We want a multi-tool pocketknife for people who camp and fish, the one tool they always have on them. Besides cutting, it has to saw sticks, scale a fish and get the hook out, snip line, open cans, crown caps (DIN 6099, 6 to 6.75 mm high) and wine, file, pierce and stitch canvas, and turn PH1 and 0.8 x 4 mm slotted screws. Plan on 100,000 a year. Processes and suppliers are up to you.

It lives in a trouser pocket, so when shut it has to stay within 115 x 40 x 20 mm over everything that sticks out, and under 150 g. It also needs somewhere to hang a key ring; the loose ring doesn't count in the size. I want at least 55 mm of blade clear of the handle, and scissors that cut at least 15 mm at a stroke. Shut, the blade's edge and point and the saw's teeth must be covered. Many buyers may not carry a knife that locks, so tools must stay open in use but fold with a plain push. Cold fingers have to open any of them with 20 N or less.

People will be rough with it. Allow for 100 N on the blade's edge 25 mm out from the handle, 30 N from the thumb on the scissors, a 300 N pull on a cork, and 2.5 N·m when levering a cap or a can. The screwdriver and the piercing tool get leaned on too: 20 N sideways at the tip mustn't push them past their open position. It will get wet, sometimes with salt water, and be rinsed at best. Make it easy to spot when it's dropped in grass.

# The design

**Thirteen jobs, ten tools**

Three tools can do two jobs each. The scaler gets a forked tip for hooks, the cap lifter ends in the flat driver, and the awl has a needle's eye. That leaves ten: blade, saw, scaler, scissors, can opener, cap lifter, cross-head driver, file, awl and corkscrew.

**Ten tools in 13 mm**

Two 2 mm scales and two 1.5 mm screw heads leave 13 mm of the 20 mm limit for the stack. A layer is 1.66 mm, plus a 0.5 mm liner between layers.

| Layout | Stack | Verdict |
|---|---|---|
| One layer per tool | 10 × 1.66 + 9 × 0.5 = 21.1 mm | too thick |
| Five layers, with tools on both ends and the back | 10.73 mm | chosen |

The front post carries the blade, saw, scaler, scissors and can opener. The rear post carries the cap lifter, in the can opener's layer. Driver, file and awl turn on a rivet at the front of the back, and the corkscrew on one at the rear. The handle is then a T-grip for the back tools, which swing out through 90°.

**Open without a lock**

Friction alone would give no definite open position and would slacken with wear. Each layer therefore gets a slipjoint. A flat spring presses on a flat of the tang, 4.15 mm from the pivot, and the tang's 5 mm heel lifts it 0.85 mm on the way round. The spring drops again when the tool is open, and a push on the tool's spine lifts it to fold.

The back tools could bear on the same spring. Its bend would then grow from 0.4 + 0.85 = 1.25 mm to 2.25 mm. For an even bar 6 mm deep I estimate 800 MPa at 1.25 mm, so about 1,440 MPa, above the steel's yield of about 1,200. Driver, file and awl therefore get a leaf of their own, which lies on the backspring's boss. An even bar 3.6 mm deep, bent 1.3 mm, would see 3 × 200,000 × 1.8 × 1.3 / (29 × 47) ≈ 1,030 MPa; the leaf's taper lowers that.

The openers' layer has no room for a leaf. One spring lies on both openers' tangs and the corkscrew's tang holds it down. Its three lifts add up, so the cap lifter's is cut to 0.6 mm and the corkscrew's to 0.32 mm.

**Where a heavy cut goes**

100 N acting 33 mm from the pivot is 3.3 N·m. A step in the tang butts on the spring's nose about 4.9 mm above the pivot, so the thrust is about 680 N:

- Step: about 1 × 1.6 mm of contact, 425 MPa, on hardened steel.
- Front post: 680 / 7.3 mm² = 93 MPa in shear at the threaded section.
- Upper scale: 680 / (1.4 × 3.94) = 123 MPa in bearing if it takes everything, against a yield of about 190.
- Fulcrum rivet: 680 / 2.96 mm² = 230 MPa if one tenon takes all of it, while soft 304 yields in shear at about 120. This is the critical place. The liners and the rear post share the load, but I can't say by how much. That has to be worked out before release; if too much is left for the tenon, it must be thicker or of a stronger steel.

**Scissors in 2 mm**

Two 1 mm halves share one layer. The carrier half swings on the front post, and the lever half turns on a shouldered rivet that peening can't clamp. The lever's inner face leans 0.18 mm toward the other blade, so the edges press where they cross. A torsion spring reopens them. Folded, the backspring keeps the lever shut.

**A corkscrew between two rivets**

The worm folds into the back, where the next rivet's surface is 45.7 mm from its pivot. That leaves room for a little over four turns at 7 mm pitch, about 28 mm of worm. Its axis runs through the pivot, so a pull doesn't fold it.

**Handle**

The scales are yellow anodised aluminium, which is easy to see in grass. In steel, their roughly 7 cm³ would add about 35 g and break the mass limit. The waisted belly bares the nail nicks of the end tools, and reliefs in the back make room for driver and corkscrew.

**Materials and processes at 100,000 a year**

| Pieces | Material | Process and what it asks |
|---|---|---|
| Scales | aluminium 5052-H32 | blank, pierce, bevel, anodise; one thickness |
| Liners, washer, spacer | stainless 430 | stamp, tumble or polish; even webs |
| Springs and leaves | stainless 420 | blank, harden, grind to thickness; radii at roots |
| Blade, saw, scaler, openers, awl, scissor halves | stainless 420, tools at 50 HRC | blank, ream the pivots, mill nicks, harden, grind; room for the wheel to run out |
| File | stainless 420 | blank, mill the teeth and the nick, harden |
| Driver | stainless 420 | metal injection moulding, harden, grind; flutes open to the mould's pull |
| Corkscrew | stainless 420 wire | flatten, coil soft, harden, grind the point |
| Posts | stainless 303 | turn, knurl, tap |
| Rivets | stainless 304 | cold head with shoulders, peen |
| Scissor spring, key ring | stainless 301 | bend from spring wire |

Bought: four M2.5 × 4 binding head screws with locking patch.

**Side play**

Backsprings are 0.06 mm thicker than their tools, so the tools stay free. The scales are peened onto rivet shoulders, which leave the stack unclamped. The posts end 0.4 mm short of the upper face, so the upper screws can take up the scatter of the sheets.

**Building the stack**

1. Hook the return spring into the scissor halves and rivet them; try the cut.
2. Press the posts into the lower scale, fit its screws and peen in the three rivets. Put taper pilots on all five.
3. Lay in openers and corkscrew, then their spring, bent by a jack, then the washer and a liner.
4. Add scissors (with their spacer), scaler, saw and blade layers, each with its spring and, from the scaler up, its back tool and leaf, with a liner between layers.
5. Fit the upper scale, take the pilots off, set the side play with the upper screws, and peen the upper rivet heads.
6. Oil, work every tool, fit the key ring.

**Check against the brief**

| Target | Verdict |
|---|---|
| 115 × 40 × 20 mm shut | met: about 104 × 36 × 17.7 mm, with key eye, proud tools and screw heads |
| 150 g | 137 g estimated; to be weighed |
| Blade 55 mm clear | met: 62 mm |
| Place for a key ring | met: a 2.8 mm eye on the scissors' backspring, behind the handle's rear end |
| Scissors 15 mm | met: 20 mm of edge |
| Blade and saw teeth covered | met at the rim, with the blade's point over 1 mm inside it, and met in the upper scale, which goes without the lower one's two 4.5 mm windows: there they would show the blade's edge 2.8 mm below the surface. Behind the lower scale's windows, blade and saw lie at least 8.9 mm deep |
| Folds with a push, no lock | met by the slipjoints |
| Opens with 20 N or less | to be tested; estimates are 7.5 N for the blade, 13 N for the scissors and about 14 N for the awl, whose nick is only 15 mm from its pivot |
| 100 N on the blade | not shown: the fulcrum rivet's share of the thrust has to be worked out, then tested |
| 30 N on the scissors | met: about 195 MPa in the lever, beside the notch for its stop, against a yield of about 1,200 |
| 300 N on a cork | met for strength: about 390 MPa of bending plus 52 MPa of pull in the worm's wire and 121 MPa beside the tang's hole, where the steel bears about 1,200; 101 MPa in the rivet's tenon, where soft 304 bears about 120 in shear |
| 2.5 N·m on cap or can | to be tested: about 480 N of thrust goes through the openers' slim spring. Its stress under thrust and bending together must be calculated first, as must the fulcrum tenon's, which is 162 MPa if it takes everything |
| 20 N on driver and awl | met: 20 × 39 / 3.8 = 205 N at the driver's stop, 160 MPa on steel that yields at about 1,200 |
| PH1, 0.8 × 4 mm, DIN 6099 | tips and mouth drawn to these; to be tried with gauges |
| Salt water | to be tested; hardened 420 can spot if it isn't rinsed, and the aluminium can corrode round the steel posts and rivets; if it does, those joints need a sealant |
| Easy to spot | met by the yellow scales |

**Trade-offs I accept**

- The worm is short and may tear a long, crumbly cork.
- One of the scaler's two rounded fork tips stands proud of the belly.
- The liners are cut away along the belly, so the long tools are guided only near their tangs and their tips can wander sideways.
- The driver's shank stands on a flat neck only 1.6 mm thick, and when open its shank stands 6.5° off square to the handle.
- Peened rivets mean that the knife can't be taken apart for repair.

**Not accepted**

The awl's point lies in the back's recess, below the line of the handle's ends but not covered, so it can prick a hand that reaches into the pocket. The awl needs a leaf of its own, with a shoulder that shields the point yet stays low enough to leave the file's nail nick beside it free; that costs another blanking die, and the leaf's stress and the awl's opening force have to be worked out again, as the shoulder stiffens the leaf.

I haven't put this leaf into the model that follows. It holds up the knife's release.

So does the openers' spring. With all three of its tools half open it reaches an estimated 1,030 MPa, close to yield, and the peak at its notch has yet to be calculated. If that passes yield, the lifts or the spring's shape must change.

design.py (build123d, millimetres) builds the pieces and their assembly, and ends with product, the parts list, where each made piece names the folder of its shop programs. Its other words: bodies: what moves as one, the first standing still; joins: how the copies of a body hold; joints: a tree, each at 0 in the pose drawn; after: joints that move first; holds_by: the pair that keeps a setting, or hand, or load; stops: copies that meet at the end of a range; springs: their two ends; order: each copy with the way it comes from, and how far; show: about six seconds of the product at work; stands: false if it is held, hung or bolted down; slack: loose by nature, but captive; in_place: wound, tied or threaded where it sits; yearly: how many are made in a year; spec: the ratings, loads, sizes and flows of such a product.

FILE: design.py
from math import acos, cos, degrees, radians, sin, tan

from build123d import *


# Posts and rivets, in the plan of the handle
FRONT_POST, REAR_POST = (40, 0), (-40, 0)
FRONT_RIVET, FULCRUM, REAR_RIVET = (34, 16), (5, 7.6), (-13.2, 14.9)
POSTS, RIVETS = [FRONT_POST, REAR_POST], [FRONT_RIVET, REAR_RIVET, FULCRUM]
POST_HOLE, RIVET_HOLE, TENON_HOLE, PIN_PLAY, EYE_R, LEAD_IN = 4, 3, 2, 0.06, 3.2, 0.2
KNURL_D, KNURL_L, TAKE_UP = 4.08, 1.8, 0.4
RIVET_HEAD_D, RIVET_HEAD_H = 3, 0.8
SCREW_HEAD_D, SCREW_HEAD_H = 5.3, 1.5  # binding head M2.5 to JIS B 1111
SCREW_D, SCREW_PITCH, SCREW_L, THREAD_L = 2.5, 0.45, 4, 5.5

# The stack from the lower scale up: openers, scissors, scaler, saw, blade. Springs are thicker than their tools
SCALE_T, LINER_T, TOOL_T, SHEAR_T, SIDE_PLAY = 2, 0.5, 1.6, 1, 0.06
RIDE = 0.03  # the band behind the scissors' joint on which the halves bear
SPRING_T, SHEAR_SPRING_T = TOOL_T + SIDE_PLAY, 2 * SHEAR_T + RIDE + SIDE_PLAY
LAYERS = [SPRING_T, SHEAR_SPRING_T, SPRING_T, SPRING_T, SPRING_T]
STACK = sum(LAYERS) + 4 * LINER_T
GRIP = STACK + 2 * SCALE_T
POST_L = GRIP - TAKE_UP
Z_LOW = SCREW_HEAD_H + SCALE_T
Z_HIGH = Z_LOW + STACK
Z_LAYERS = [Z_LOW + sum(LAYERS[:i]) + i * LINER_T + t / 2 for i, t in enumerate(LAYERS)]
Z_OPENERS, Z_SCISSORS, Z_SCALER, Z_SAW, Z_BLADE = Z_LAYERS

# Handle: its corners from the rear of the belly round the back to the front of the belly, and the holes by diameter
CORNERS = [(-43.2, -9.1), (-45.6, 14.2), (-12, 19.7), (29.8, 19.2), (46.8, 16.1), (44, -7.4)]
WINDOWS = {8.5: [(-27, 10), (35.8, 8.2)], 6.5: [(-15.7, 4.2), (25, 5)]}
LOWER_WINDOWS = {**WINDOWS, 4.5: [(-6.7, 2), (16.2, 2.4)]}  # in the upper scale these two would bare the blade's edge
CORNER_R, RIM_CHAMFER = 1.5, 1
WINDOW_CHAMFER = 1.1
UPPER_RELIEF = [(-6.3, 14.7, 6), (26.3, 13.4, 4)]
LOWER_RELIEF = [(-9.6, 16.5, 3), (-9.6, 10.8, 2.5), (29, 10.8, 2)]  # room for the corkscrew
LINER_RELIEF = [(-6.3, 13, 6), (-2, 10.8, 6), (29, 10.8, 2)]  # room for corkscrew and driver
LINER_BELLY = 4.5  # clears the scissors' lever
LINER_HOLES = {POST_HOLE: POSTS, RIVET_HOLE: RIVETS}

# Slipjoints: a spring bears at SEAT from the pivot, the tang's heel lifts it to HEEL, and a step in the tang butts on its nose at STOP
SEAT, HEEL, STOP, SPINE = 4.15, 5, 6, 7.5
LIFTER_HEEL = 4.75  # lower, as the cap lifter bears on its spring's short arm
BACK_SEAT, BACK_HEEL, BACK_STOP, BACK_LUG = 3.2, 4.2, 1.8, 4.4
OPEN, FOLDED, BLADE_FOLDED, LIFTER_FOLDED, BACK_SWING = -13.5, 180, 185, 172, 90

# Springs are drawn free: so far into the tangs, and SET toward the pins and the boss that they press on.
# Fitted, a backspring is bent 0.4 at the tang, a leaf and the openers' spring 0.3
PRELOAD, BACK_PRELOAD, WORM_PRELOAD, SET = 0.25, 0.2, 0.13, 0.1
SPRING_HOLES = {POST_HOLE: [(REAR_POST[0], REAR_POST[1] - SET)], RIVET_HOLE: [(FULCRUM[0], FULCRUM[1] + SET)]}
LEAF_HOLES = {RIVET_HOLE: [(REAR_RIVET[0], REAR_RIVET[1] + SET)]}
FLEX = 0.8  # room in a spring's hole where it flexes past a rivet
SHEAR_SPRING_HOLES = {**SPRING_HOLES, RIVET_HOLE + FLEX: [(REAR_RIVET[0], REAR_RIVET[1] + FLEX / 4)]}

# Nail nicks: place along the tool, wall, floor, radius, and the face that they are in. Each stands clear of the folded neighbours
NICK_SLOPE, NICK_WIDTH = 11, 2.5
BLADE_NICK, SHEAR_NICK = (46, 5.8, 0.2, 42, 1), (34.6, 11.6, 0.15, 10, 1)
SAW_NICK, SCALER_NICK, CAN_NICK = (68.5, 9.7, 0.1, 12, 1), (61, 9.2, 0.2, 25, -1), (20, 8.2, 0.35, 20, -1)
LIFTER_NICK, AWL_NICK, FILE_NICK = (25.5, 9.2, 0.35, 16, 1), (-15, 4.3, 0.35, 7, -1), (-34.5, 4.3, 0.35, 7, -1)

# Tools. A bevel is the start and end of its edge, the height at the edge, and its angle
RUN_OUT = 0.5
BLADE_SPINE, BLADE_EDGE, BLADE_TIP, BLADE_DROP, BLADE_BELLY, EDGE_ANGLE = 7, -4.8, (72.5, -1.2), 51, 58, 20
WEDGE_LAND, WEDGE_ANGLE, PLUNGE, PLUNGE_SLOPE = 0.2, 2.6, 17.5, 15
SAW_SPINE, SAW_START = 11, 17
SAW_LINE, SAW_ROOT, SAW_PITCH, SAW_TEETH, SAW_FLEAM = 0, 3, 3, 17, 30
SAW_TAPERS = [((76, SAW_SPINE), (9, SAW_SPINE), 0.4 * side, 2 * side) for side in (1, -1)]  # thinner at the spine
SAW_ZIGZAG = [(SAW_START + i * SAW_PITCH / 2, SAW_LINE if i % 2 else SAW_ROOT) for i in range(2 * SAW_TEETH + 1)]
SAW_GROUND = 0.6  # share of each flank that is ground
SAW_EDGES = [([(x + way * SAW_GROUND * SAW_PITCH / 2, y + abs(way) * SAW_GROUND * SAW_ROOT) for way in (-1, 0, 1)], (-1)**i)
             for i, (x, y) in enumerate(SAW_ZIGZAG[1::2])]
SAW_FLANKS = [(*edge[i:i + 2], -side * TOOL_T / 2, side * (90 - SAW_FLEAM)) for edge, side in SAW_EDGES for i in (0, 1)]
SCALLOP_END, SCALLOP_PITCH, SCALLOPS, SCALER_T, SCALER_NECK = 62, 5, 9, 1.2, 15
CAN_BEVEL = ((23.5, 2.5), (36, 0.5), -TOOL_T / 2, 30)
FLAT_TIP = 34.5
FLAT_BEVELS = [((FLAT_TIP, 2), (FLAT_TIP, 11), 0.4 * side, 5 * side) for side in (1, -1)]  # ISO 2380 tip, 0.8 x 4
AWL_BEVEL, AWL_EYE, AWL_EYE_D = ((-34, 1.8), (-24, -1.3), -TOOL_T / 2, 35), (-22, 1.1), 1.4
FILE_L, FILE_START, FILE_PITCH, FILE_TEETH, FILE_RAKE, FILE_SKEW = 40, -12, 0.7, 40, 15, 25
DRIVER_D, DRIVER_L, DRIVER_NECK, DRIVER_TILT, DRIVER_RISE = 4.5, 39, 11.3, -6.5, 1.2
FLUTE_L, FLUTE_ROOT, FLUTE_TAPER, FLUTE_RUN_OUT = 2.5, 0.6, 5.75, 20  # PH1 to ISO 8764, with a sharp root

# Scissors and their return spring
SHEAR_JOINT, SHEAR_HOLE, SHEAR_HEAD_D, SHEAR_HEAD_H, SHEAR_PLAY, SHEAR_OPEN = (43, 4.5), 2.8, 3.8, 0.35, 0.02, 22
SHEAR_EDGE, SHEAR_ANGLE, SHEAR_SET, SET_FROM = [(5, -0.5), (25, -0.2)], 50, 0.18, -2
PEG_REACH, PEG_D, PEG_H, RIDE_W = 6, 2, 0.6, 3
COIL_AT, COIL_R, COIL_WIRE, COIL_PITCH, COIL_LEG, COIL_SPREAD, COIL_FREE = (18.5, 1.9), 2, 0.7, 0.72, 13, 8, 30
HOOK_R, HOOK_END, HOOK_HOLE, SPACER_D = 1.4, 0.4, 1.6, 7.6

# Corkscrew and key ring
WORM_WIRE, WORM_R, WORM_PITCH, WORM_TURNS, WORM_START, WORM_PHASE = 2.7, 2.5, 7, 4.05, 14.8, 185
WORM_FLAT, WORM_NECK, WORM_KNEE, WORM_REACH, WORM_CORNER, WASHER_D = 5, 8, 9.5, 4, 1.3, 5
WORM_SEAT, WORM_T = 0.98 * WORM_WIRE, 0.4 * WORM_WIRE
WORM_POINT = [((-5.9, -0.5), (0.5, -5.9), 41.5, 4), ((-5.6, -1.6), (1.6, -5.2), 39, 55)]  # two bevels, the worm standing upright
KEY_EYE, KEY_HOLE, RING_R, RING_WIRE, RING_PITCH, RING_TURNS = (-51, 10), 2.8, 4, 0.8, 0.85, 1.9


def turned(angle, *corners, about=(0, 0)):
    """Corners (x, y, radius) turned about a point."""
    c, s, (x0, y0) = cos(radians(angle)), sin(radians(angle)), about
    return [(x0 + (x - x0) * c - (y - y0) * s, y0 + (x - x0) * s + (y - y0) * c, *r) for x, y, *r in corners]


def rounded(*corners, close=False):
    """A line through corners (x, y), each rounded by its radius if it has one."""
    radii = [c[2] if len(c) > 2 else 0 for c in (corners if close else corners[1:-1])]
    return FilletPolyline([c[:2] for c in corners], radius=radii, close=close)


def contour(*corners):
    with BuildSketch() as face:
        with BuildLine():
            rounded(*corners, close=True)
        make_face()
    return face.sketch


def plate(outline, thickness, holes):
    """A flat piece about z = 0; holes gives the places of each diameter."""
    with BuildPart() as piece:
        with BuildSketch():
            add(outline)
            for d, places in holes.items():
                with Locations(*places):
                    Circle(d / 2, mode=Mode.SUBTRACT)
        extrude(amount=thickness / 2, both=True)
    return piece.part


def nick(along, wall, floor, radius, side):
    """The crescent that a thumbnail hooks into."""
    run = Vector(0, -cos(radians(NICK_SLOPE)), side * sin(radians(NICK_SLOPE)))
    centre = Vector(along, wall, side * floor) + Vector(0, abs(run.Z), -side * run.Y) * radius
    return Solid.make_cylinder(radius, NICK_WIDTH, Plane(centre, z_dir=run))


def bevel(start, end, z, angle):
    """What is ground off an edge: the metal lies to its left and rises from z; a negative angle is the underside."""
    way, slope = Vector(*end) - Vector(*start), tan(radians(angle))
    rise = 4 if angle > 0 else -4
    with BuildPart() as wedge:
        with BuildSketch(Plane((*start, z), x_dir=(-way.Y, way.X, 0), z_dir=way).offset(-RUN_OUT)):
            Polygon((-0.2, -0.2 * slope), (rise / slope, rise), (-0.2, rise), align=None)
        extrude(amount=way.length + 2 * RUN_OUT, dir=way)
    return wedge.part


def wire(path, d):
    with BuildPart() as rod:
        with BuildSketch(Plane(path @ 0, z_dir=path % 0)):
            Circle(d / 2)
        sweep(path=path)
    return rod.part


def handle_outline(belly, relief):
    """Both ends, and the back with its relief for the back tools."""
    a, b, c, d, e, f = CORNERS
    with BuildSketch() as face:
        with BuildLine():
            ThreePointArc(a, (-48.6, 2), b)
            ThreePointArc(b, (-27.5, 19.4), c)
            rounded(c, *relief, d)
            ThreePointArc(d, (39, 18.8), e)
            ThreePointArc(e, (48.4, 7), f)
            add(belly)
        make_face()
        fillet([face.vertices().sort_by_distance(corner)[0] for corner in CORNERS], CORNER_R)
    return face.sketch


def scale_plate(relief, windows, side):
    groove = (28, -4.5)
    with BuildLine() as belly:
        rounded(CORNERS[-1], (32.6, CORNERS[-1][1], 3), groove)
        ThreePointArc(groove, (3, -2.9), CORNERS[0])
    with BuildPart() as piece:
        with BuildSketch() as plan:
            add(handle_outline(belly.edges(), relief))
            fillet(plan.vertices().sort_by_distance(groove)[0], 8)
        extrude(amount=SCALE_T)
        chamfer(piece.faces().sort_by(Axis.Z)[-1].edges(), RIM_CHAMFER)
        with Locations((0, 0, SCALE_T)):
            for d, places in windows.items():
                with Locations(*places):
                    CounterSinkHole(d / 2, d / 2 + WINDOW_CHAMFER, counter_sink_angle=90)
            with Locations(*POSTS):
                Hole(POST_HOLE / 2)
            with Locations(*RIVETS):
                Hole(TENON_HOLE / 2)
        if side < 0:
            mirror(about=Plane.XY, mode=Mode.REPLACE)
    return piece.part


def make_upper_scale():
    return scale_plate(UPPER_RELIEF, WINDOWS, 1)


def make_lower_scale():
    return scale_plate(LOWER_RELIEF, LOWER_WINDOWS, -1)


def make_liner():
    with BuildLine() as belly:  # cut away between the tangs
        rounded(CORNERS[-1], (36, CORNERS[-1][1], 0.6), (29.5, LINER_BELLY, 4), (-31, LINER_BELLY, 4), (-35.5, -7.6, 0.6), CORNERS[0])
    return plate(handle_outline(belly.edges(), LINER_RELIEF), LINER_T, LINER_HOLES)


def sprung(x, preload, *corners, root=FULCRUM):
    """Corners of a spring's arm, bent about its root to where they lie when free: its preload at x is drawn into the tang."""
    return turned(degrees(preload / (x - root[0])), *corners, about=root)


def arm(post, *back, root=FULCRUM):
    """Underside and nose of the arm that bears on an end tool's tang, then its back."""
    way = 1 if post[0] > 0 else -1
    nose = post[0] + way * STOP
    return sprung(post[0] + way * SEAT / 2, -PRELOAD, (post[0] - way * 14, SEAT), (nose, SEAT, 0.3), (nose, 7, 1), *back, root=root)


BOSS_TOP = FULCRUM[1] + EYE_R
BOSS = [(FULCRUM[0] + 6, 10.1, 10), (FULCRUM[0], BOSS_TOP + SET, 2), (FULCRUM[0] - 6, 10.1, 10)]
SADDLE = [(FULCRUM[0] - 2, BOSS_TOP), (FULCRUM[0] + 2, BOSS_TOP)]  # where a leaf lies on the boss
TAIL_EYE = [(-44.2, -4.2, 4.1), (-35.8, -4.2, 4.1), (-35.8, SEAT, 3)]  # round the rear post
HEAD = [(48, 10.5, 1), (46.5, 15.8, 1.5), (42, 17.8, 15)]  # fills the handle's front corner
HEAD_X = 36.6  # clears the front rivet
TALL_HEAD = [(39.5, 7, 1.5), (39.5, 10.5, 1.5), *HEAD, (HEAD_X, 18.9, 0.8)]  # the same where there is no leaf
BACK = [(-28, 19.9, 50), (-45, 14.2, 1), (-44.3, 12, 1), (-28, 16.9, 40)]  # fills the handle's back


def make_backspring():
    # Pinned on the fulcrum and the rear post
    outline = contour((FULCRUM[0], SEAT), *arm(FRONT_POST, (36, 7, 20)), *BOSS, (-16, 10.1, 60), (-44.2, 6.4, 4), *TAIL_EYE)
    return plate(outline, SPRING_T, SPRING_HOLES)


def make_opener_backspring():
    # It lies on the tangs of both openers and the corkscrew's tang holds it down; a slot on the fulcrum guides it
    # Both arms taper, so that it bends evenly along its length
    x, y = REAR_RIVET
    shoulder, hollow, seat, top = x - WORM_SEAT - 0.1, x - 3.6, y - WORM_SEAT + WORM_PRELOAD, BOSS_TOP + FLEX
    boss = [(FULCRUM[0] + 5, 7.5, 4), (FULCRUM[0] + 2, top, 3), (FULCRUM[0] - 2, top, 3), (FULCRUM[0] - 4.5, 9.7, 5)]
    notch = [(x + WORM_FLAT, seat, 5), (hollow, seat, 2.2), (hollow, y + 1.9, 0.9), (shoulder, y + 2.7, 0.4), (shoulder, 19.7, 0.4)]
    rear = arm(REAR_POST, (-32.5, 6.4, 20), root=REAR_RIVET)
    front = arm(FRONT_POST, *TALL_HEAD, (HEAD_X, 6.4, 3), root=REAR_RIVET)
    with BuildSketch() as outline:
        add(contour((FULCRUM[0], 4.3, 20), *front, *boss, *notch, *BACK, (-20, 16.9, 2), (-20, 10, 6.5), *rear[::-1], (-13, 9.7, 24)))
        with Locations((FULCRUM[0], FULCRUM[1] + (SET + FLEX) / 2)):
            SlotCenterToCenter(FLEX - SET, RIVET_HOLE, rotation=90, mode=Mode.SUBTRACT)
    return plate(outline.sketch, SPRING_T, {})


def make_scissor_backspring():
    # Its tail runs round the handle's back to the rear post, and carries the key eye
    x, (key_x, key_y), key_r = REAR_RIVET[0], KEY_EYE, KEY_HOLE / 2 + 2.7
    key_eye = [(-45, key_y + key_r, 8), (key_x - key_r, key_y + key_r, 4), (key_x - key_r, key_y - key_r, 4), (-44.2, key_y - key_r, 2)]
    inside = [(-35.8, 3, 3), (-41, 4.5, 1.5), (-41, 12, 2.5), (-28, 16.2, 30), (x - 3.8, 15.8, 3), (x - 3.8, SEAT, 8)]
    outline = contour((FULCRUM[0], SEAT), *arm(FRONT_POST, *TALL_HEAD, (HEAD_X, 7.3, 3)), *BOSS, (x + 3.8, 9.4, 3), (x + 3.8, 19.6, 4), BACK[0], *key_eye, *TAIL_EYE[:2], *inside)
    return plate(outline, SHEAR_SPRING_T, {**SHEAR_SPRING_HOLES, KEY_HOLE: [KEY_EYE]})


def make_back_leaf():
    # Pinned on the rear rivet, it lies over the backspring's boss and bears on a back tool's tang
    # The tang's lug butts on its nose, in line with the leaf; it is as thin as the tools, so that the stack leaves it free
    x, y = REAR_RIVET
    nose, seat, floor = FRONT_RIVET[0] + BACK_STOP, FRONT_RIVET[1] - BACK_SEAT, FRONT_RIVET[1] - BACK_LUG - 0.2
    pocket = [(39.2, 18.4, 0.5), (40.3, 14.5, 5), (38.2, floor, 2), (nose, floor, 0.2), (nose, seat, 0.2)]
    tip = sprung(FRONT_RIVET[0], BACK_PRELOAD, (37, 9.3, 20), *HEAD, *pocket, (26, seat, 12))
    tail = [(x + EYE_R, 14, 1.2), (x + EYE_R, 19.7, 4), *BACK, (x - EYE_R, 16.4, 1.5), (x - EYE_R, y - EYE_R - 0.2, 3.2)]
    return plate(contour(*SADDLE, *tip, (15, 14.1, 30), (FULCRUM[0], 14.4, 30), *tail), TOOL_T, LEAF_HOLES)


def end_tool(spine, *body, folded=FOLDED, heel=HEEL):
    """Outline along +x, spine toward +y: the heel, the step that butts on the spring's nose, then the body round to the kick."""
    snap = degrees(acos(SEAT / heel))
    heel_open, = turned(90 + snap - OPEN, (heel, 0))
    heel_shut, = turned(90 - snap - folded, (heel, 0))
    step = turned(-OPEN, (STOP, SEAT - 0.6, 0.5), (STOP, (spine + STOP * sin(radians(OPEN))) / cos(radians(OPEN)), 0.3))
    with BuildSketch() as face:
        with BuildLine():
            ThreePointArc(heel_shut, (-heel, 0), heel_open)
            rounded(heel_open, *step, *body, heel_shut)
        make_face()
    return face.sketch


PIVOT, BACK_PIVOT = {POST_HOLE: [(0, 0)]}, {RIVET_HOLE: [(0, 0)]}
KICK = [(13.5, -SEAT, 1), (11.5, -SEAT, 3), (7, -3.2, 5)]  # rests on the spring when folded


def blade_edge():
    with BuildLine() as edge:
        Line((PLUNGE, BLADE_EDGE), (BLADE_BELLY, BLADE_EDGE))
        TangentArc((BLADE_BELLY, BLADE_EDGE), BLADE_TIP, tangent=(1, 0))
    return edge.wire()


def blade_outline():
    drop, belly = (BLADE_DROP, BLADE_SPINE), (BLADE_BELLY, BLADE_EDGE)
    choil_and_kick = [(18.3, BLADE_EDGE), (16.5, -2.3, 0.9), (14.4, -5.4, 0.5), (6, -3.8, 10)]
    with BuildSketch() as outline:
        add(end_tool(BLADE_SPINE, drop, belly, *choil_and_kick, folded=BLADE_FOLDED))
        with BuildLine():
            Line(drop, belly)
            for start in (drop, belly):
                TangentArc(start, BLADE_TIP, tangent=(1, 0))
        make_face()
    return outline.sketch


def plunge(side):
    """The foot of the slope on which the wedge runs out."""
    return Pos(PLUNGE, BLADE_EDGE, side * WEDGE_LAND) * Rot(side * WEDGE_ANGLE, 0, 0) * Rot(0, side * PLUNGE_SLOPE, 0)


def make_blade():
    with BuildPart() as blade:
        add(plate(blade_outline(), TOOL_T, PIVOT))
        add(nick(*BLADE_NICK), mode=Mode.SUBTRACT)
        for side in (1, -1):
            with BuildSketch(Location((PLUNGE, BLADE_EDGE, side * WEDGE_LAND), (90 + side * WEDGE_ANGLE, 0, 0))):
                Polygon((0, 0), (BLADE_TIP[0], 0), (BLADE_TIP[0], side), (-1 / tan(radians(PLUNGE_SLOPE)), side), align=None)
            extrude(amount=15, both=True, mode=Mode.SUBTRACT)
            with BuildSketch(Plane.YZ.offset(PLUNGE)):
                with Locations((BLADE_EDGE, 0)):
                    Polygon((0, 0), (2, side * 2 * tan(radians(EDGE_ANGLE))), (2, side), (-1, side), (-1, 0), align=None)
            sweep(path=blade_edge(), mode=Mode.SUBTRACT)
    return blade.part


def saw_outline():
    return end_tool(SPINE, (13, 8.4, 40), (71, SAW_SPINE, 8), (75, 7.5, 1.5), (71, SAW_ROOT, 2), *SAW_ZIGZAG[::-1], *KICK)


def make_saw():
    """Cross-cut teeth: both flanks of each are ground from the other side than the last, so that the points stand in two rows."""
    with BuildPart() as saw:
        add(plate(saw_outline(), TOOL_T, PIVOT))
        add([*(bevel(*b) for b in SAW_FLANKS + SAW_TAPERS), nick(*SAW_NICK)], mode=Mode.SUBTRACT)
    return saw.part


def scaler_outline():
    fork = [(65, 10.4, 25), (74, 8, 0.6), (67, 5.6, 0.8), (74, 3.2, 0.6), (67, 2, 15)]  # takes hooks out
    scallops = [(SCALLOP_END - i * SCALLOP_PITCH / 2, *((4.4, 1.6) if i % 2 else (2, 0.9))) for i in range(2 * SCALLOPS)]
    return end_tool(SPINE, (40, 8.8, 100), *fork, *scallops, (16, 1, 3), *KICK)

def make_scaler():
    # Ground thinner than its tang, so that it passes the saw and the scissors
    with BuildPart() as scaler:
        add(plate(scaler_outline(), TOOL_T, PIVOT))
        with Locations(*[(SCALER_NECK, 0, side * (SCALER_T + TOOL_T) / 2) for side in (1, -1)]):
            Box(70, 30, TOOL_T, align=(Align.MIN, Align.CENTER, Align.CENTER), mode=Mode.SUBTRACT)
        add(nick(*SCALER_NICK), mode=Mode.SUBTRACT)
    return scaler.part

def make_can_opener():
    beak = [(24.5, 10, 12), (32.5, 5.5, 12), CAN_BEVEL[1], CAN_BEVEL[0]]
    rim_hook = [(22.5, 4.8, 1), (15.5, 4.8, 2.5), (15.5, -1, 2), (20.5, 0, 0.4), (18.5, -3.6, 3)]
    with BuildPart() as opener:
        add(plate(end_tool(SPINE, *beak, *rim_hook, *KICK), TOOL_T, PIVOT))
        add([bevel(*CAN_BEVEL), nick(*CAN_NICK)], mode=Mode.SUBTRACT)
    return opener.part


def make_cap_lifter():
    """The mouth takes a crown cap of 6 to 6.75 mm (DIN 6099) between its hook and its nose."""
    head = [(16, 10.1, 20), (27, 10.2, 20), (FLAT_TIP, 9), (FLAT_TIP, 5), (28.2, 3.1, 2), (19, 6.3, 8)]
    hook = [(11.8, 5.6, 3), (11.8, -0.5, 1.5), (15.8, 0.2, 0.3), (14.6, -1.7, 2)]
    kick = turned(FOLDED - LIFTER_FOLDED, *KICK[1:])
    with BuildPart() as lifter:
        add(plate(end_tool(SPINE, *head, *hook, *kick, folded=LIFTER_FOLDED, heel=LIFTER_HEEL), TOOL_T, PIVOT))
        add([*(bevel(*b) for b in FLAT_BEVELS), nick(*LIFTER_NICK)], mode=Mode.SUBTRACT)
    return lifter.part


# Each hook of the return spring bears on the far side of its hole
PEG = (SHEAR_JOINT[0] - PEG_REACH, SHEAR_JOINT[1])
HOOK_REACH, HOOK_SIDE = COIL_AT[0] + COIL_LEG + HOOK_R - 0.2, (HOOK_HOLE - COIL_WIRE) / 2 - 0.05
CARRIER_HOOK, = turned(COIL_SPREAD, (HOOK_REACH, COIL_AT[1] + COIL_R - HOOK_SIDE), about=COIL_AT)
THUMB_HOOK = (HOOK_REACH - SHEAR_JOINT[0], COIL_AT[1] - COIL_R + HOOK_SIDE - SHEAR_JOINT[1])
CARRIER_EDGE = [(SHEAR_JOINT[0] + x, SHEAR_JOINT[1] - y) for x, y in SHEAR_EDGE[::-1]]
CARRIER_BEVEL, THUMB_BEVEL = (*CARRIER_EDGE, SHEAR_T / 2, -SHEAR_ANGLE), (*SHEAR_EDGE, -SHEAR_T / 2 - SHEAR_SET, SHEAR_ANGLE)


def carrier_outline():
    tab = [(27.5, 8.6, 8), (34.8, 15, 4), (40, 9.8, 5), (45, 8.6, 3)]
    blade = [CARRIER_EDGE[1], CARRIER_EDGE[0], (66, 2.8, 4), (52, 0.4, 40), (40, 0.4, 5)]
    shank = [(34.5, 1.7, 6), (22, 4.7, 10), (14, 4.7, 2), (13.5, -SEAT, 0.8), *KICK[1:]]
    return end_tool(SPINE, *tab, *blade, *shank)


def make_scissor_carrier():
    """The half on the front post, with a tab for the thumbnail, and the ride and peg that bear and stop the other half."""
    with BuildPart() as half:
        add(plate(carrier_outline(), SHEAR_T, {**PIVOT, TENON_HOLE: [SHEAR_JOINT], HOOK_HOLE: [CARRIER_HOOK]}))
        with BuildSketch(Plane.XY.offset(SHEAR_T / 2)):
            add(carrier_outline())
            with Locations(PEG):
                Rectangle(RIDE_W, 30, mode=Mode.INTERSECT)
        extrude(amount=RIDE)
        for z, mode in ((SHEAR_T / 2 + RIDE, Mode.ADD), (-SHEAR_T / 2 - RIDE, Mode.SUBTRACT)):
            with BuildSketch(Plane((*PEG, z))):
                Circle(PEG_D / 2)
            extrude(amount=PEG_H, mode=mode)
        add([bevel(*CARRIER_BEVEL), nick(*SHEAR_NICK)], mode=Mode.SUBTRACT)
    return half.part


def lever_outline():
    # The thumb half, about the joint; the peg runs in the notch of its hub. Folded, the backspring holds it shut
    side, end = PEG_D / 2, -SEAT - SHEAR_JOINT[1] + 0.1
    horn = turned(-SHEAR_OPEN, (-7, side + 1.6, 0.6), (-7, side, 0.5), (-4.2, side, 0.5))
    lever = [(-4.2, -side, 0.5), (-7.5, -side, 3), (-21, -5.2, 10), (-28.5, -5.2, 1.6), (-28.5, end, 1.6), (-22, end, 20), (-9, -6.8, 20), (1, -3.8, 4)]
    return contour(*SHEAR_EDGE, (23, 1.7, 4), (9, 4, 40), (0, 3.8, 6), *horn, *lever)


def make_scissor_lever():
    # From behind the joint on, its inner face is ground to lean toward the other blade, so that the edges press where they cross
    tip, z = SHEAR_EDGE[-1][0], SHEAR_T / 2
    with BuildPart() as half:
        add(plate(lever_outline(), 2 * SHEAR_T, {SHEAR_HOLE: [(0, 0)], HOOK_HOLE: [THUMB_HOOK]}))
        with BuildSketch(Plane.XZ):
            Polygon((-30, -z), (SET_FROM, -z), (tip, -z - SHEAR_SET), (tip, z), (-30, z), align=None)
        extrude(amount=10, both=True, mode=Mode.INTERSECT)
        add(bevel(*THUMB_BEVEL), mode=Mode.SUBTRACT)
    return half.part


COIL_TURNS = 2.5 - COIL_SPREAD / 360


def make_scissor_spring():
    # A torsion spring about its coil; each leg hooks into the half that it lies against
    rise = COIL_TURNS * COIL_PITCH
    with BuildLine(Plane.XZ.offset(COIL_R)) as leg:
        FilletPolyline((0, -rise / 2), (COIL_LEG + HOOK_R, -rise / 2), (COIL_LEG + HOOK_R, HOOK_R + HOOK_END - rise / 2), radius=HOOK_R)
    with BuildLine() as path:
        add(leg.line)
        add(Pos(0, 0, -rise / 2) * Rot(0, 0, -90) * Helix(COIL_PITCH, rise, COIL_R, lefthand=True, mode=Mode.PRIVATE))
        add(leg.line.rotate(Axis.X, 180).rotate(Axis.Z, COIL_SPREAD))
    return wire(path.wire(), COIL_WIRE)


def washer(d, hole, thickness):
    with BuildPart() as ring:
        Cylinder(d / 2, thickness)
        Hole(hole / 2)
    return ring.part


def make_scissor_spacer():
    # Fills the layer beside the carrier's tang
    return washer(SPACER_D, POST_HOLE, SHEAR_T)


def make_corkscrew_washer():
    # Fills the layer beside the corkscrew's tang
    return washer(WASHER_D, RIVET_HOLE, LINER_T)


def back_tool(*body):
    """Outline along -x: a squared tang whose corner lifts the leaf, the lug that stops it open, then the body from its top side round."""
    flat = (BACK_HEEL**2 - BACK_SEAT**2) ** 0.5
    lug = [(BACK_SEAT, BACK_STOP, 0.2), (BACK_LUG, BACK_STOP, 0.2), (BACK_LUG, BACK_SEAT - 0.1, 0.6)]
    belly = [(-7.5, -BACK_SEAT, 2), (-6.3, -BACK_SEAT, 3), (-3.5, 0.3 - BACK_SEAT, 10), (0, -BACK_SEAT, 10)]  # the kick
    return contour((flat, -BACK_SEAT), (BACK_SEAT, -flat), *lug, (-5, BACK_SEAT, 10), *body, *belly)


def lifting_tab(along, wall, *_):
    """A hump on a back tool's spine that carries its nick above the corkscrew"""
    return [(along + 6, BACK_SEAT - 0.1, 3), (along, wall + 2, 3.5)]


def driver_tang(thickness):
    neck = turned(DRIVER_TILT, (-DRIVER_NECK, 2.8, 1), (-DRIVER_NECK - 2, 1.8), (-DRIVER_NECK - 2, -1.8), (-DRIVER_NECK, -2.5, 1))
    return plate(back_tool(*neck).rotate(Axis.Z, -DRIVER_TILT), thickness, BACK_PIVOT)


def flute():
    """A square groove of the cross tip: it tapers like the screw's recess, then runs out."""
    with BuildPart() as groove:
        for slope, mode in ((FLUTE_TAPER, Mode.ADD), (FLUTE_RUN_OUT, Mode.INTERSECT)):
            with Locations(Pos(DRIVER_L - FLUTE_L, 0, FLUTE_ROOT) * Rot(0, slope, 0) * Rot(45, 0, 0)):
                Box(14, 4, 4, align=(Align.CENTER, Align.MIN, Align.MIN), mode=mode)
    return groove.part


def make_driver():
    """PH1 cross tip to ISO 8764; the shank stands off the tang's middle so that it passes the file."""
    r, axis = DRIVER_D / 2, Plane((0, 0, DRIVER_RISE), x_dir=(-1, 0, 0), z_dir=(0, 0, 1))
    with BuildPart() as driver:
        with BuildSketch(axis):
            Polygon((DRIVER_NECK, 0), (DRIVER_NECK, r), (DRIVER_L - 3.2, r), (DRIVER_L, 0.65), (DRIVER_L + 0.2, 0), align=None)
        revolve(axis=Axis(axis.origin, axis.x_dir))
        with Locations(*[axis.location * Rot(roll, 0, 0) for roll in range(45, 360, 90)]):
            add(flute(), mode=Mode.SUBTRACT)
        split(bisect_by=Plane((-DRIVER_NECK, 0, DRIVER_RISE), z_dir=(-r, 0, -2)))
        add(driver_tang(TOOL_T))
    return driver.part


def file_outline():
    return back_tool(*lifting_tab(*FILE_NICK), (-FILE_L, 2.3, 1.5), (-FILE_L, -1.1, 1.5), (-10.5, -1.5, 3))


def make_file():
    across, along = turned(FILE_SKEW, (1, 0), (0, -1))
    step, rake = FILE_PITCH * across[0], radians(FILE_RAKE)
    with BuildPart() as file:
        add(plate(file_outline(), TOOL_T, BACK_PIVOT))
        with BuildSketch(Plane((FILE_START, 0, TOOL_T / 2), x_dir=across, z_dir=along)):
            with Locations(*[(-i * step, 0) for i in range(FILE_TEETH)]):
                Polygon((0, 0), (-step, 0), (-step * sin(rake)**2, -step * sin(rake) * cos(rake)), align=None)
        extrude(amount=22, both=True, mode=Mode.SUBTRACT)
        add(nick(*FILE_NICK), mode=Mode.SUBTRACT)
    return file.part


def make_awl():
    # Its eye makes it the sewing needle too
    outline = back_tool(*lifting_tab(*AWL_NICK), (-20.5, 3.4, 3), (-26, 3.2, 20), *AWL_BEVEL[:2], (-10.5, -1.5, 3))
    with BuildPart() as awl:
        add(plate(outline, TOOL_T, {**BACK_PIVOT, AWL_EYE_D: [AWL_EYE]}))
        add([bevel(*AWL_BEVEL), nick(*AWL_NICK)], mode=Mode.SUBTRACT)
    return awl.part


def worm_coils():
    return Plane.YZ.offset(WORM_START) * Rot(0, 0, WORM_PHASE) * Helix(WORM_PITCH, WORM_TURNS * WORM_PITCH, WORM_R, mode=Mode.PRIVATE).edge()


def make_corkscrew():
    # Wire with a flattened tang; two bends lead into a right-handed worm about the tang's own axis, which is ground to a point
    coils = worm_coils()
    with BuildLine() as path:
        FilletPolyline((WORM_NECK, 0, 0), (WORM_KNEE, 0, 0), coils @ 0 - (coils % 0) * WORM_REACH, coils @ 0, radius=WORM_R)
        add(coils)
    with BuildPart() as screw:
        with BuildSketch():
            Polygon((WORM_FLAT, -WORM_SEAT), (WORM_FLAT, WORM_SEAT), (WORM_CORNER - WORM_SEAT, WORM_SEAT), (-WORM_SEAT, WORM_SEAT - WORM_CORNER),
                    (-WORM_SEAT, WORM_CORNER - WORM_SEAT), (WORM_CORNER - WORM_SEAT, -WORM_SEAT), align=None)
            Circle(RIVET_HOLE / 2, mode=Mode.SUBTRACT)
        extrude(amount=WORM_T / 2, both=True)
        with BuildSketch(Plane.YZ.offset(WORM_FLAT)):
            Rectangle(2 * WORM_SEAT, WORM_T)
        with BuildSketch(Plane.YZ.offset(WORM_NECK)):
            Circle(WORM_WIRE / 2)
        loft()
        add(wire(path.wire(), WORM_WIRE))
        add([Rot(0, 90, 0) * bevel(*b) for b in WORM_POINT], mode=Mode.SUBTRACT)
    return screw.part


def make_key_ring():
    # A split ring that hangs loose in the key eye
    return wire(Helix(RING_PITCH, RING_TURNS * RING_PITCH, RING_R, center=(0, 0, -RING_TURNS * RING_PITCH / 2)), RING_WIRE)


def make_post():
    # Its knurled foot is pressed into the lower scale. It ends short of the upper scale's face, so that the upper screw sets the side play
    with BuildPart() as post:
        add(washer(POST_HOLE - PIN_PLAY, SCREW_D - SCREW_PITCH, POST_L))
        with Locations((0, 0, (KNURL_L - POST_L) / 2)):
            add(washer(KNURL_D, SCREW_D, KNURL_L))
        ends = post.faces().filter_by(Axis.Z).sort_by(Axis.Z)
        with Locations(ends[0].center_location, ends[-1].center_location):
            Hole(SCREW_D / 2, THREAD_L)
        ends = post.faces().filter_by(Axis.Z).sort_by(Axis.Z)
        chamfer([ends[0].outer_wire().edge(), ends[-1].outer_wire().edge()], LEAD_IN)
    return post.part


def rivet(grip, head_d, head_h, shoulder):
    """A tenon with a head at each end, and the thicker shoulder that the pieces turn on."""
    with BuildPart() as pin:
        Cylinder((TENON_HOLE - PIN_PLAY) / 2, grip)
        with Locations((0, 0, (grip + head_h) / 2), (0, 0, -(grip + head_h) / 2)):
            Cylinder(head_d / 2, head_h)
        rims = pin.edges().filter_by(GeomType.CIRCLE).group_by(Axis.Z)
        fillet(rims[0] + rims[-1], 0.3)
        add(shoulder)
    return pin.part


def make_rivet():
    # The scales are peened onto its shoulders, which leave the stack unclamped
    with BuildPart() as shoulder:
        Cylinder((RIVET_HOLE - PIN_PLAY) / 2, STACK)
        chamfer(shoulder.edges().filter_by(GeomType.CIRCLE), LEAD_IN)
    return rivet(GRIP, RIVET_HEAD_D, RIVET_HEAD_H, shoulder.part)


SHEAR_SHOULDER = SHEAR_T + RIDE + SHEAR_PLAY
SHEAR_GRIP = SHEAR_T + SHEAR_SHOULDER


def make_scissor_rivet():
    # Peened under the carrier; the lever turns on its shoulder
    shoulder = Pos(0, 0, SHEAR_T / 2) * Cylinder((SHEAR_HOLE - PIN_PLAY) / 2, SHEAR_SHOULDER)
    return rivet(SHEAR_GRIP, SHEAR_HEAD_D, SHEAR_HEAD_H, shoulder)


def make_screw():
    r = SCREW_HEAD_D / 2
    with BuildPart() as screw:
        with BuildSketch(Plane.XZ):
            with BuildLine():
                Polyline((0, SCREW_HEAD_H), (0, -SCREW_L), (SCREW_D / 2, -SCREW_L), (SCREW_D / 2, 0), (r, 0), (r, 0.6))
                TangentArc((0, SCREW_HEAD_H), (r, 0.6), tangent=(1, 0))
            make_face()
        revolve()
        for plane in (Plane.XZ, Plane.YZ):
            with BuildSketch(plane):
                Polygon((-0.4, 0), (0.4, 0), (1.5, SCREW_HEAD_H), (-1.5, SCREW_HEAD_H), align=None)
            extrude(amount=0.3, both=True, mode=Mode.SUBTRACT)
    return screw.part


def in_scissors(x, y, z=0):
    """A place in the folded scissors, from the face where their halves meet."""
    return Location((*FRONT_POST, Z_SCISSORS), FOLDED) * Pos(x, y, z)


Z_WORM = Z_OPENERS - LINER_T / 2
if __name__ == "__main__":
    liner, backspring, leaf, post, pin, screw = make_liner(), make_backspring(), make_back_leaf(), make_post(), make_rivet(), make_screw()
    z_mid, z_half = (Z_LOW + Z_HIGH) / 2, (SHEAR_T + RIDE) / 2
    assembly = Compound(children=[
        Location((0, 0, Z_LOW)) * make_lower_scale(),  # Lower scale-1
        Location((0, 0, Z_HIGH)) * make_upper_scale(),  # Upper scale-1
        *[Location((0, 0, z + (t + LINER_T) / 2)) * liner for z, t in zip(Z_LAYERS[:4], LAYERS)],  # Liner
        *[Location((*at, z_mid - TAKE_UP / 2)) * post for at in POSTS],  # Post
        *[Location((*at, z_mid)) * pin for at in RIVETS],  # Rivet
        *[Location((*at, Z_LOW - SCALE_T), (180, 0, 0)) * screw for at in POSTS],  # Screw
        *[Location((*at, Z_HIGH + SCALE_T)) * screw for at in POSTS],  # Screw
        Location((0, 0, Z_OPENERS)) * make_opener_backspring(),  # Opener backspring-1
        Location((0, 0, Z_SCISSORS)) * make_scissor_backspring(),  # Scissor backspring-1
        *[Location((0, 0, z)) * backspring for z in Z_LAYERS[2:]],  # Backspring
        *[Location((0, 0, z)) * leaf for z in Z_LAYERS[2:]],  # Back leaf
        Location((*FRONT_POST, Z_OPENERS), FOLDED) * make_can_opener(),  # Can opener-1
        Location((*REAR_POST, Z_OPENERS), (0, 180, OPEN)) * make_cap_lifter(),  # Cap lifter-1
        Location((*REAR_RIVET, Z_WORM)) * make_corkscrew(),  # Corkscrew-1
        Location((*REAR_RIVET, Z_OPENERS + (WORM_T + SIDE_PLAY / 2) / 2)) * make_corkscrew_washer(),  # Corkscrew washer-1
        in_scissors(0, 0, -z_half) * make_scissor_carrier(),  # Scissor carrier-1
        in_scissors(0, 0, z_half) * make_scissor_spacer(),  # Scissor spacer-1
        in_scissors(*SHEAR_JOINT, z_half) * make_scissor_lever(),  # Scissor lever-1
        in_scissors(*SHEAR_JOINT, SHEAR_PLAY / 2) * make_scissor_rivet(),  # Scissor rivet-1
        in_scissors(*COIL_AT) * make_scissor_spring(),  # Scissor spring-1
        Location((*FRONT_POST, Z_SCALER), FOLDED) * make_scaler(),  # Scaler-1
        Location((*FRONT_RIVET, Z_SCALER)) * make_awl(),  # Awl-1
        Location((*FRONT_POST, Z_SAW), FOLDED) * make_saw(),  # Saw-1
        Location((*FRONT_RIVET, Z_SAW)) * make_file(),  # File-1
        Location((*FRONT_POST, Z_BLADE), OPEN) * make_blade(),  # Blade-1
        Location((*FRONT_RIVET, Z_BLADE), DRIVER_TILT) * make_driver(),  # Driver-1
        Location((*KEY_EYE, Z_SCISSORS), -30) * Location((0, RING_R + 0.55, 0), (0, 90, 0)) * make_key_ring(),  # Key ring-1
    ])


def made(material, *names, finish="stainless steel", **more):
    return {name: {"folder": name.lower().replace(" ", "_"), "material": material, "finish": finish, **more} for name in names}


SWING, BLADE_SWING, LIFTER_SWING = (360 + OPEN - folded for folded in (FOLDED, BLADE_FOLDED, LIFTER_FOLDED))
TOOLS = {  # joint: the tool, the spring that holds and stops it, its pivot and its range
    "blade": ("Blade-1", "Backspring-3", [*FRONT_POST, Z_BLADE], [-BLADE_SWING, 0]),
    "saw": ("Saw-1", "Backspring-2", [*FRONT_POST, Z_SAW], [0, SWING]),
    "scaler": ("Scaler-1", "Backspring-1", [*FRONT_POST, Z_SCALER], [0, SWING]),
    "scissors": ("Scissor carrier-1", "Scissor backspring-1", [*FRONT_POST, Z_SCISSORS], [0, SWING]),
    "can opener": ("Can opener-1", "Opener backspring-1", [*FRONT_POST, Z_OPENERS], [0, SWING]),
    "cap lifter": ("Cap lifter-1", "Opener backspring-1", [*REAR_POST, Z_OPENERS], [0, LIFTER_SWING]),
    "driver": ("Driver-1", "Back leaf-3", [*FRONT_RIVET, Z_BLADE], [-BACK_SWING, 0]),
    "file": ("File-1", "Back leaf-2", [*FRONT_RIVET, Z_SAW], [-BACK_SWING, 0]),
    "awl": ("Awl-1", "Back leaf-1", [*FRONT_RIVET, Z_SCALER], [-BACK_SWING, 0]),
    "corkscrew": ("Corkscrew-1", "Opener backspring-1", [*REAR_RIVET, Z_WORM], [0, BACK_SWING]),
}
ABOVE, BELOW = {"from": [0, 0, 1], "travel": 25}, {"from": [0, 0, -1], "travel": 25}
product = {
    "name": "Multi-tool pocketknife",
    "yearly": 100000,
    "pieces": {
        **made("aluminium 5052-H32", "Lower scale", "Upper scale", finish="#f7b91e anodised aluminium"),
        **made("stainless steel 430", "Liner", "Scissor spacer", "Corkscrew washer"),
        **made("stainless steel 303", "Post",
               threads=[{"male": False, "d": SCREW_D, "pitch": SCREW_PITCH, "from": [0, 0, end * POST_L / 2], "to": [0, 0, end * (POST_L / 2 - THREAD_L)]}
                        for end in (1, -1)]),
        **made("stainless steel 304", "Rivet", "Scissor rivet", set=True),
        **made("stainless spring steel 301", "Scissor spring", "Key ring", flexible=True),
        **made("stainless steel 420", "Backspring", "Opener backspring", "Scissor backspring", "Back leaf", "Blade", "Saw", "Scaler",
               "Scissor carrier", "Scissor lever", "Can opener", "Cap lifter", "Driver", "File", "Awl", "Corkscrew"),
        "Screw": {"bought": "binding head screw JIS B 1111 M2.5x4, cross recess, with locking patch",
                  "material": "stainless steel 304", "finish": "stainless steel", "grams": 0.3,
                  "threads": [{"male": True, "d": SCREW_D, "pitch": SCREW_PITCH, "from": [0, 0, 0], "to": [0, 0, -SCREW_L]}]},
    },
    "bodies": {"handle": ["Lower scale-1"], **{name: [tool] for name, (tool, *_) in TOOLS.items()},
               "scissors": ["Scissor carrier-1", "Scissor rivet-1", "Scissor spring-1"], "thumb": ["Scissor lever-1"], "ring": ["Key ring-1"]},
    "joins": [*([f"Rivet-{i}", scale, "stake"] for i in (1, 2, 3) for scale in ("Lower scale-1", "Upper scale-1")),
              *([f"Post-{i}", "Lower scale-1", "press"] for i in (1, 2)), ["Scissor rivet-1", "Scissor carrier-1", "stake"]],
    "joints": [*({"name": name, "type": "hinge", "on": "handle", "moves": name, "at": pivot, "axis": [0, 0, 1], "range": swing, "holds_by": [spring, tool]}
                 for name, (tool, spring, pivot, swing) in TOOLS.items()),
               {"name": "snip", "type": "hinge", "on": "scissors", "moves": "thumb", "at": in_scissors(*SHEAR_JOINT).position, "axis": [0, 0, 1],
                "range": [0, SHEAR_OPEN], "after": {"scissors": SWING}},
               {"name": "ring", "type": "ball", "on": "handle", "moves": "ring", "at": [*KEY_EYE, Z_SCISSORS], "axis": [0, 0, 1], "slack": True}],

    "stops": [*({"joint": name, "at": end, "between": [tool, spring]} for name, (tool, spring, _, swing) in TOOLS.items() for end in swing),
              *({"joint": "snip", "at": end, "between": ["Scissor lever-1", "Scissor carrier-1"]} for end in (0, SHEAR_OPEN))],

    "springs": [*({"copy": spring, "from": ["handle", [FULCRUM[0], BOSS_TOP, pivot[2]]], "to": [name, pivot]}
                  for name, (_, spring, pivot, _) in TOOLS.items() if "Opener" not in spring),
                {"copy": "Opener backspring-1", "from": ["cap lifter", [*REAR_POST, Z_OPENERS]], "to": ["can opener", [*FRONT_POST, Z_OPENERS]]},
                {"copy": "Scissor spring-1", "from": ["scissors", in_scissors(*CARRIER_HOOK, -SHEAR_T / 2).position],
                 "to": ["thumb", (in_scissors(*SHEAR_JOINT) * Pos(*THUMB_HOOK, SHEAR_T / 2)).position]}],
    "order": [
        {"group": "scissors", "steps": [{"put": ["Scissor carrier-1"]}, {"put": ["Scissor spring-1"], **ABOVE},
                                        {"put": ["Scissor lever-1"], **ABOVE}, {"put": ["Scissor rivet-1"], **ABOVE}]},
        {"put": ["Lower scale-1"]}, {"put": ["Post-1", "Post-2", "Rivet-1", "Rivet-2", "Rivet-3"], **ABOVE}, {"put": ["Screw-1", "Screw-2"], **BELOW},
        *({"put": put, **ABOVE} for put in (
            ["Can opener-1", "Cap lifter-1", "Corkscrew-1"], ["Opener backspring-1"], ["Corkscrew washer-1"], ["Liner-1"],
            ["@scissors"], ["Scissor spacer-1"], ["Scissor backspring-1"], ["Liner-2"],
            ["Scaler-1", "Awl-1"], ["Backspring-1"], ["Back leaf-1"], ["Liner-3"],
            ["Saw-1", "File-1"], ["Backspring-2"], ["Back leaf-2"], ["Liner-4"],
            ["Blade-1", "Driver-1"], ["Backspring-3"], ["Back leaf-3"], ["Upper scale-1"], ["Screw-3", "Screw-4"])),
        {"put": ["Key ring-1"], "in_place": "opened"}],
    "show": [{"move": {"blade": -BLADE_SWING}, "seconds": 1.2},
             {"move": {"scissors": SWING, "driver": -BACK_SWING, "corkscrew": BACK_SWING}, "seconds": 1.2},
             *({"move": {"snip": angle}, "seconds": 0.35} for angle in (SHEAR_OPEN, 0, SHEAR_OPEN, 0)),
             {"move": {"blade": -30, "saw": 100, "scaler": 70, "can opener": 40, "cap lifter": 30, "file": -60, "awl": -30}, "seconds": 1.6}],
    "stands": False,  # held in the hand
    "spec": {"grams": 137, "loads": [{"on": "Blade-1", "newtons": 100, "way": [0, 1, 0], "at": [75, -13, Z_BLADE]}, {"joint": "snip", "newtons": 30},
                                     {"on": "Corkscrew-1", "newtons": 300, "way": [1, 0, 0]}, {"joint": "cap lifter", "newton_metres": 2.5}]},
}
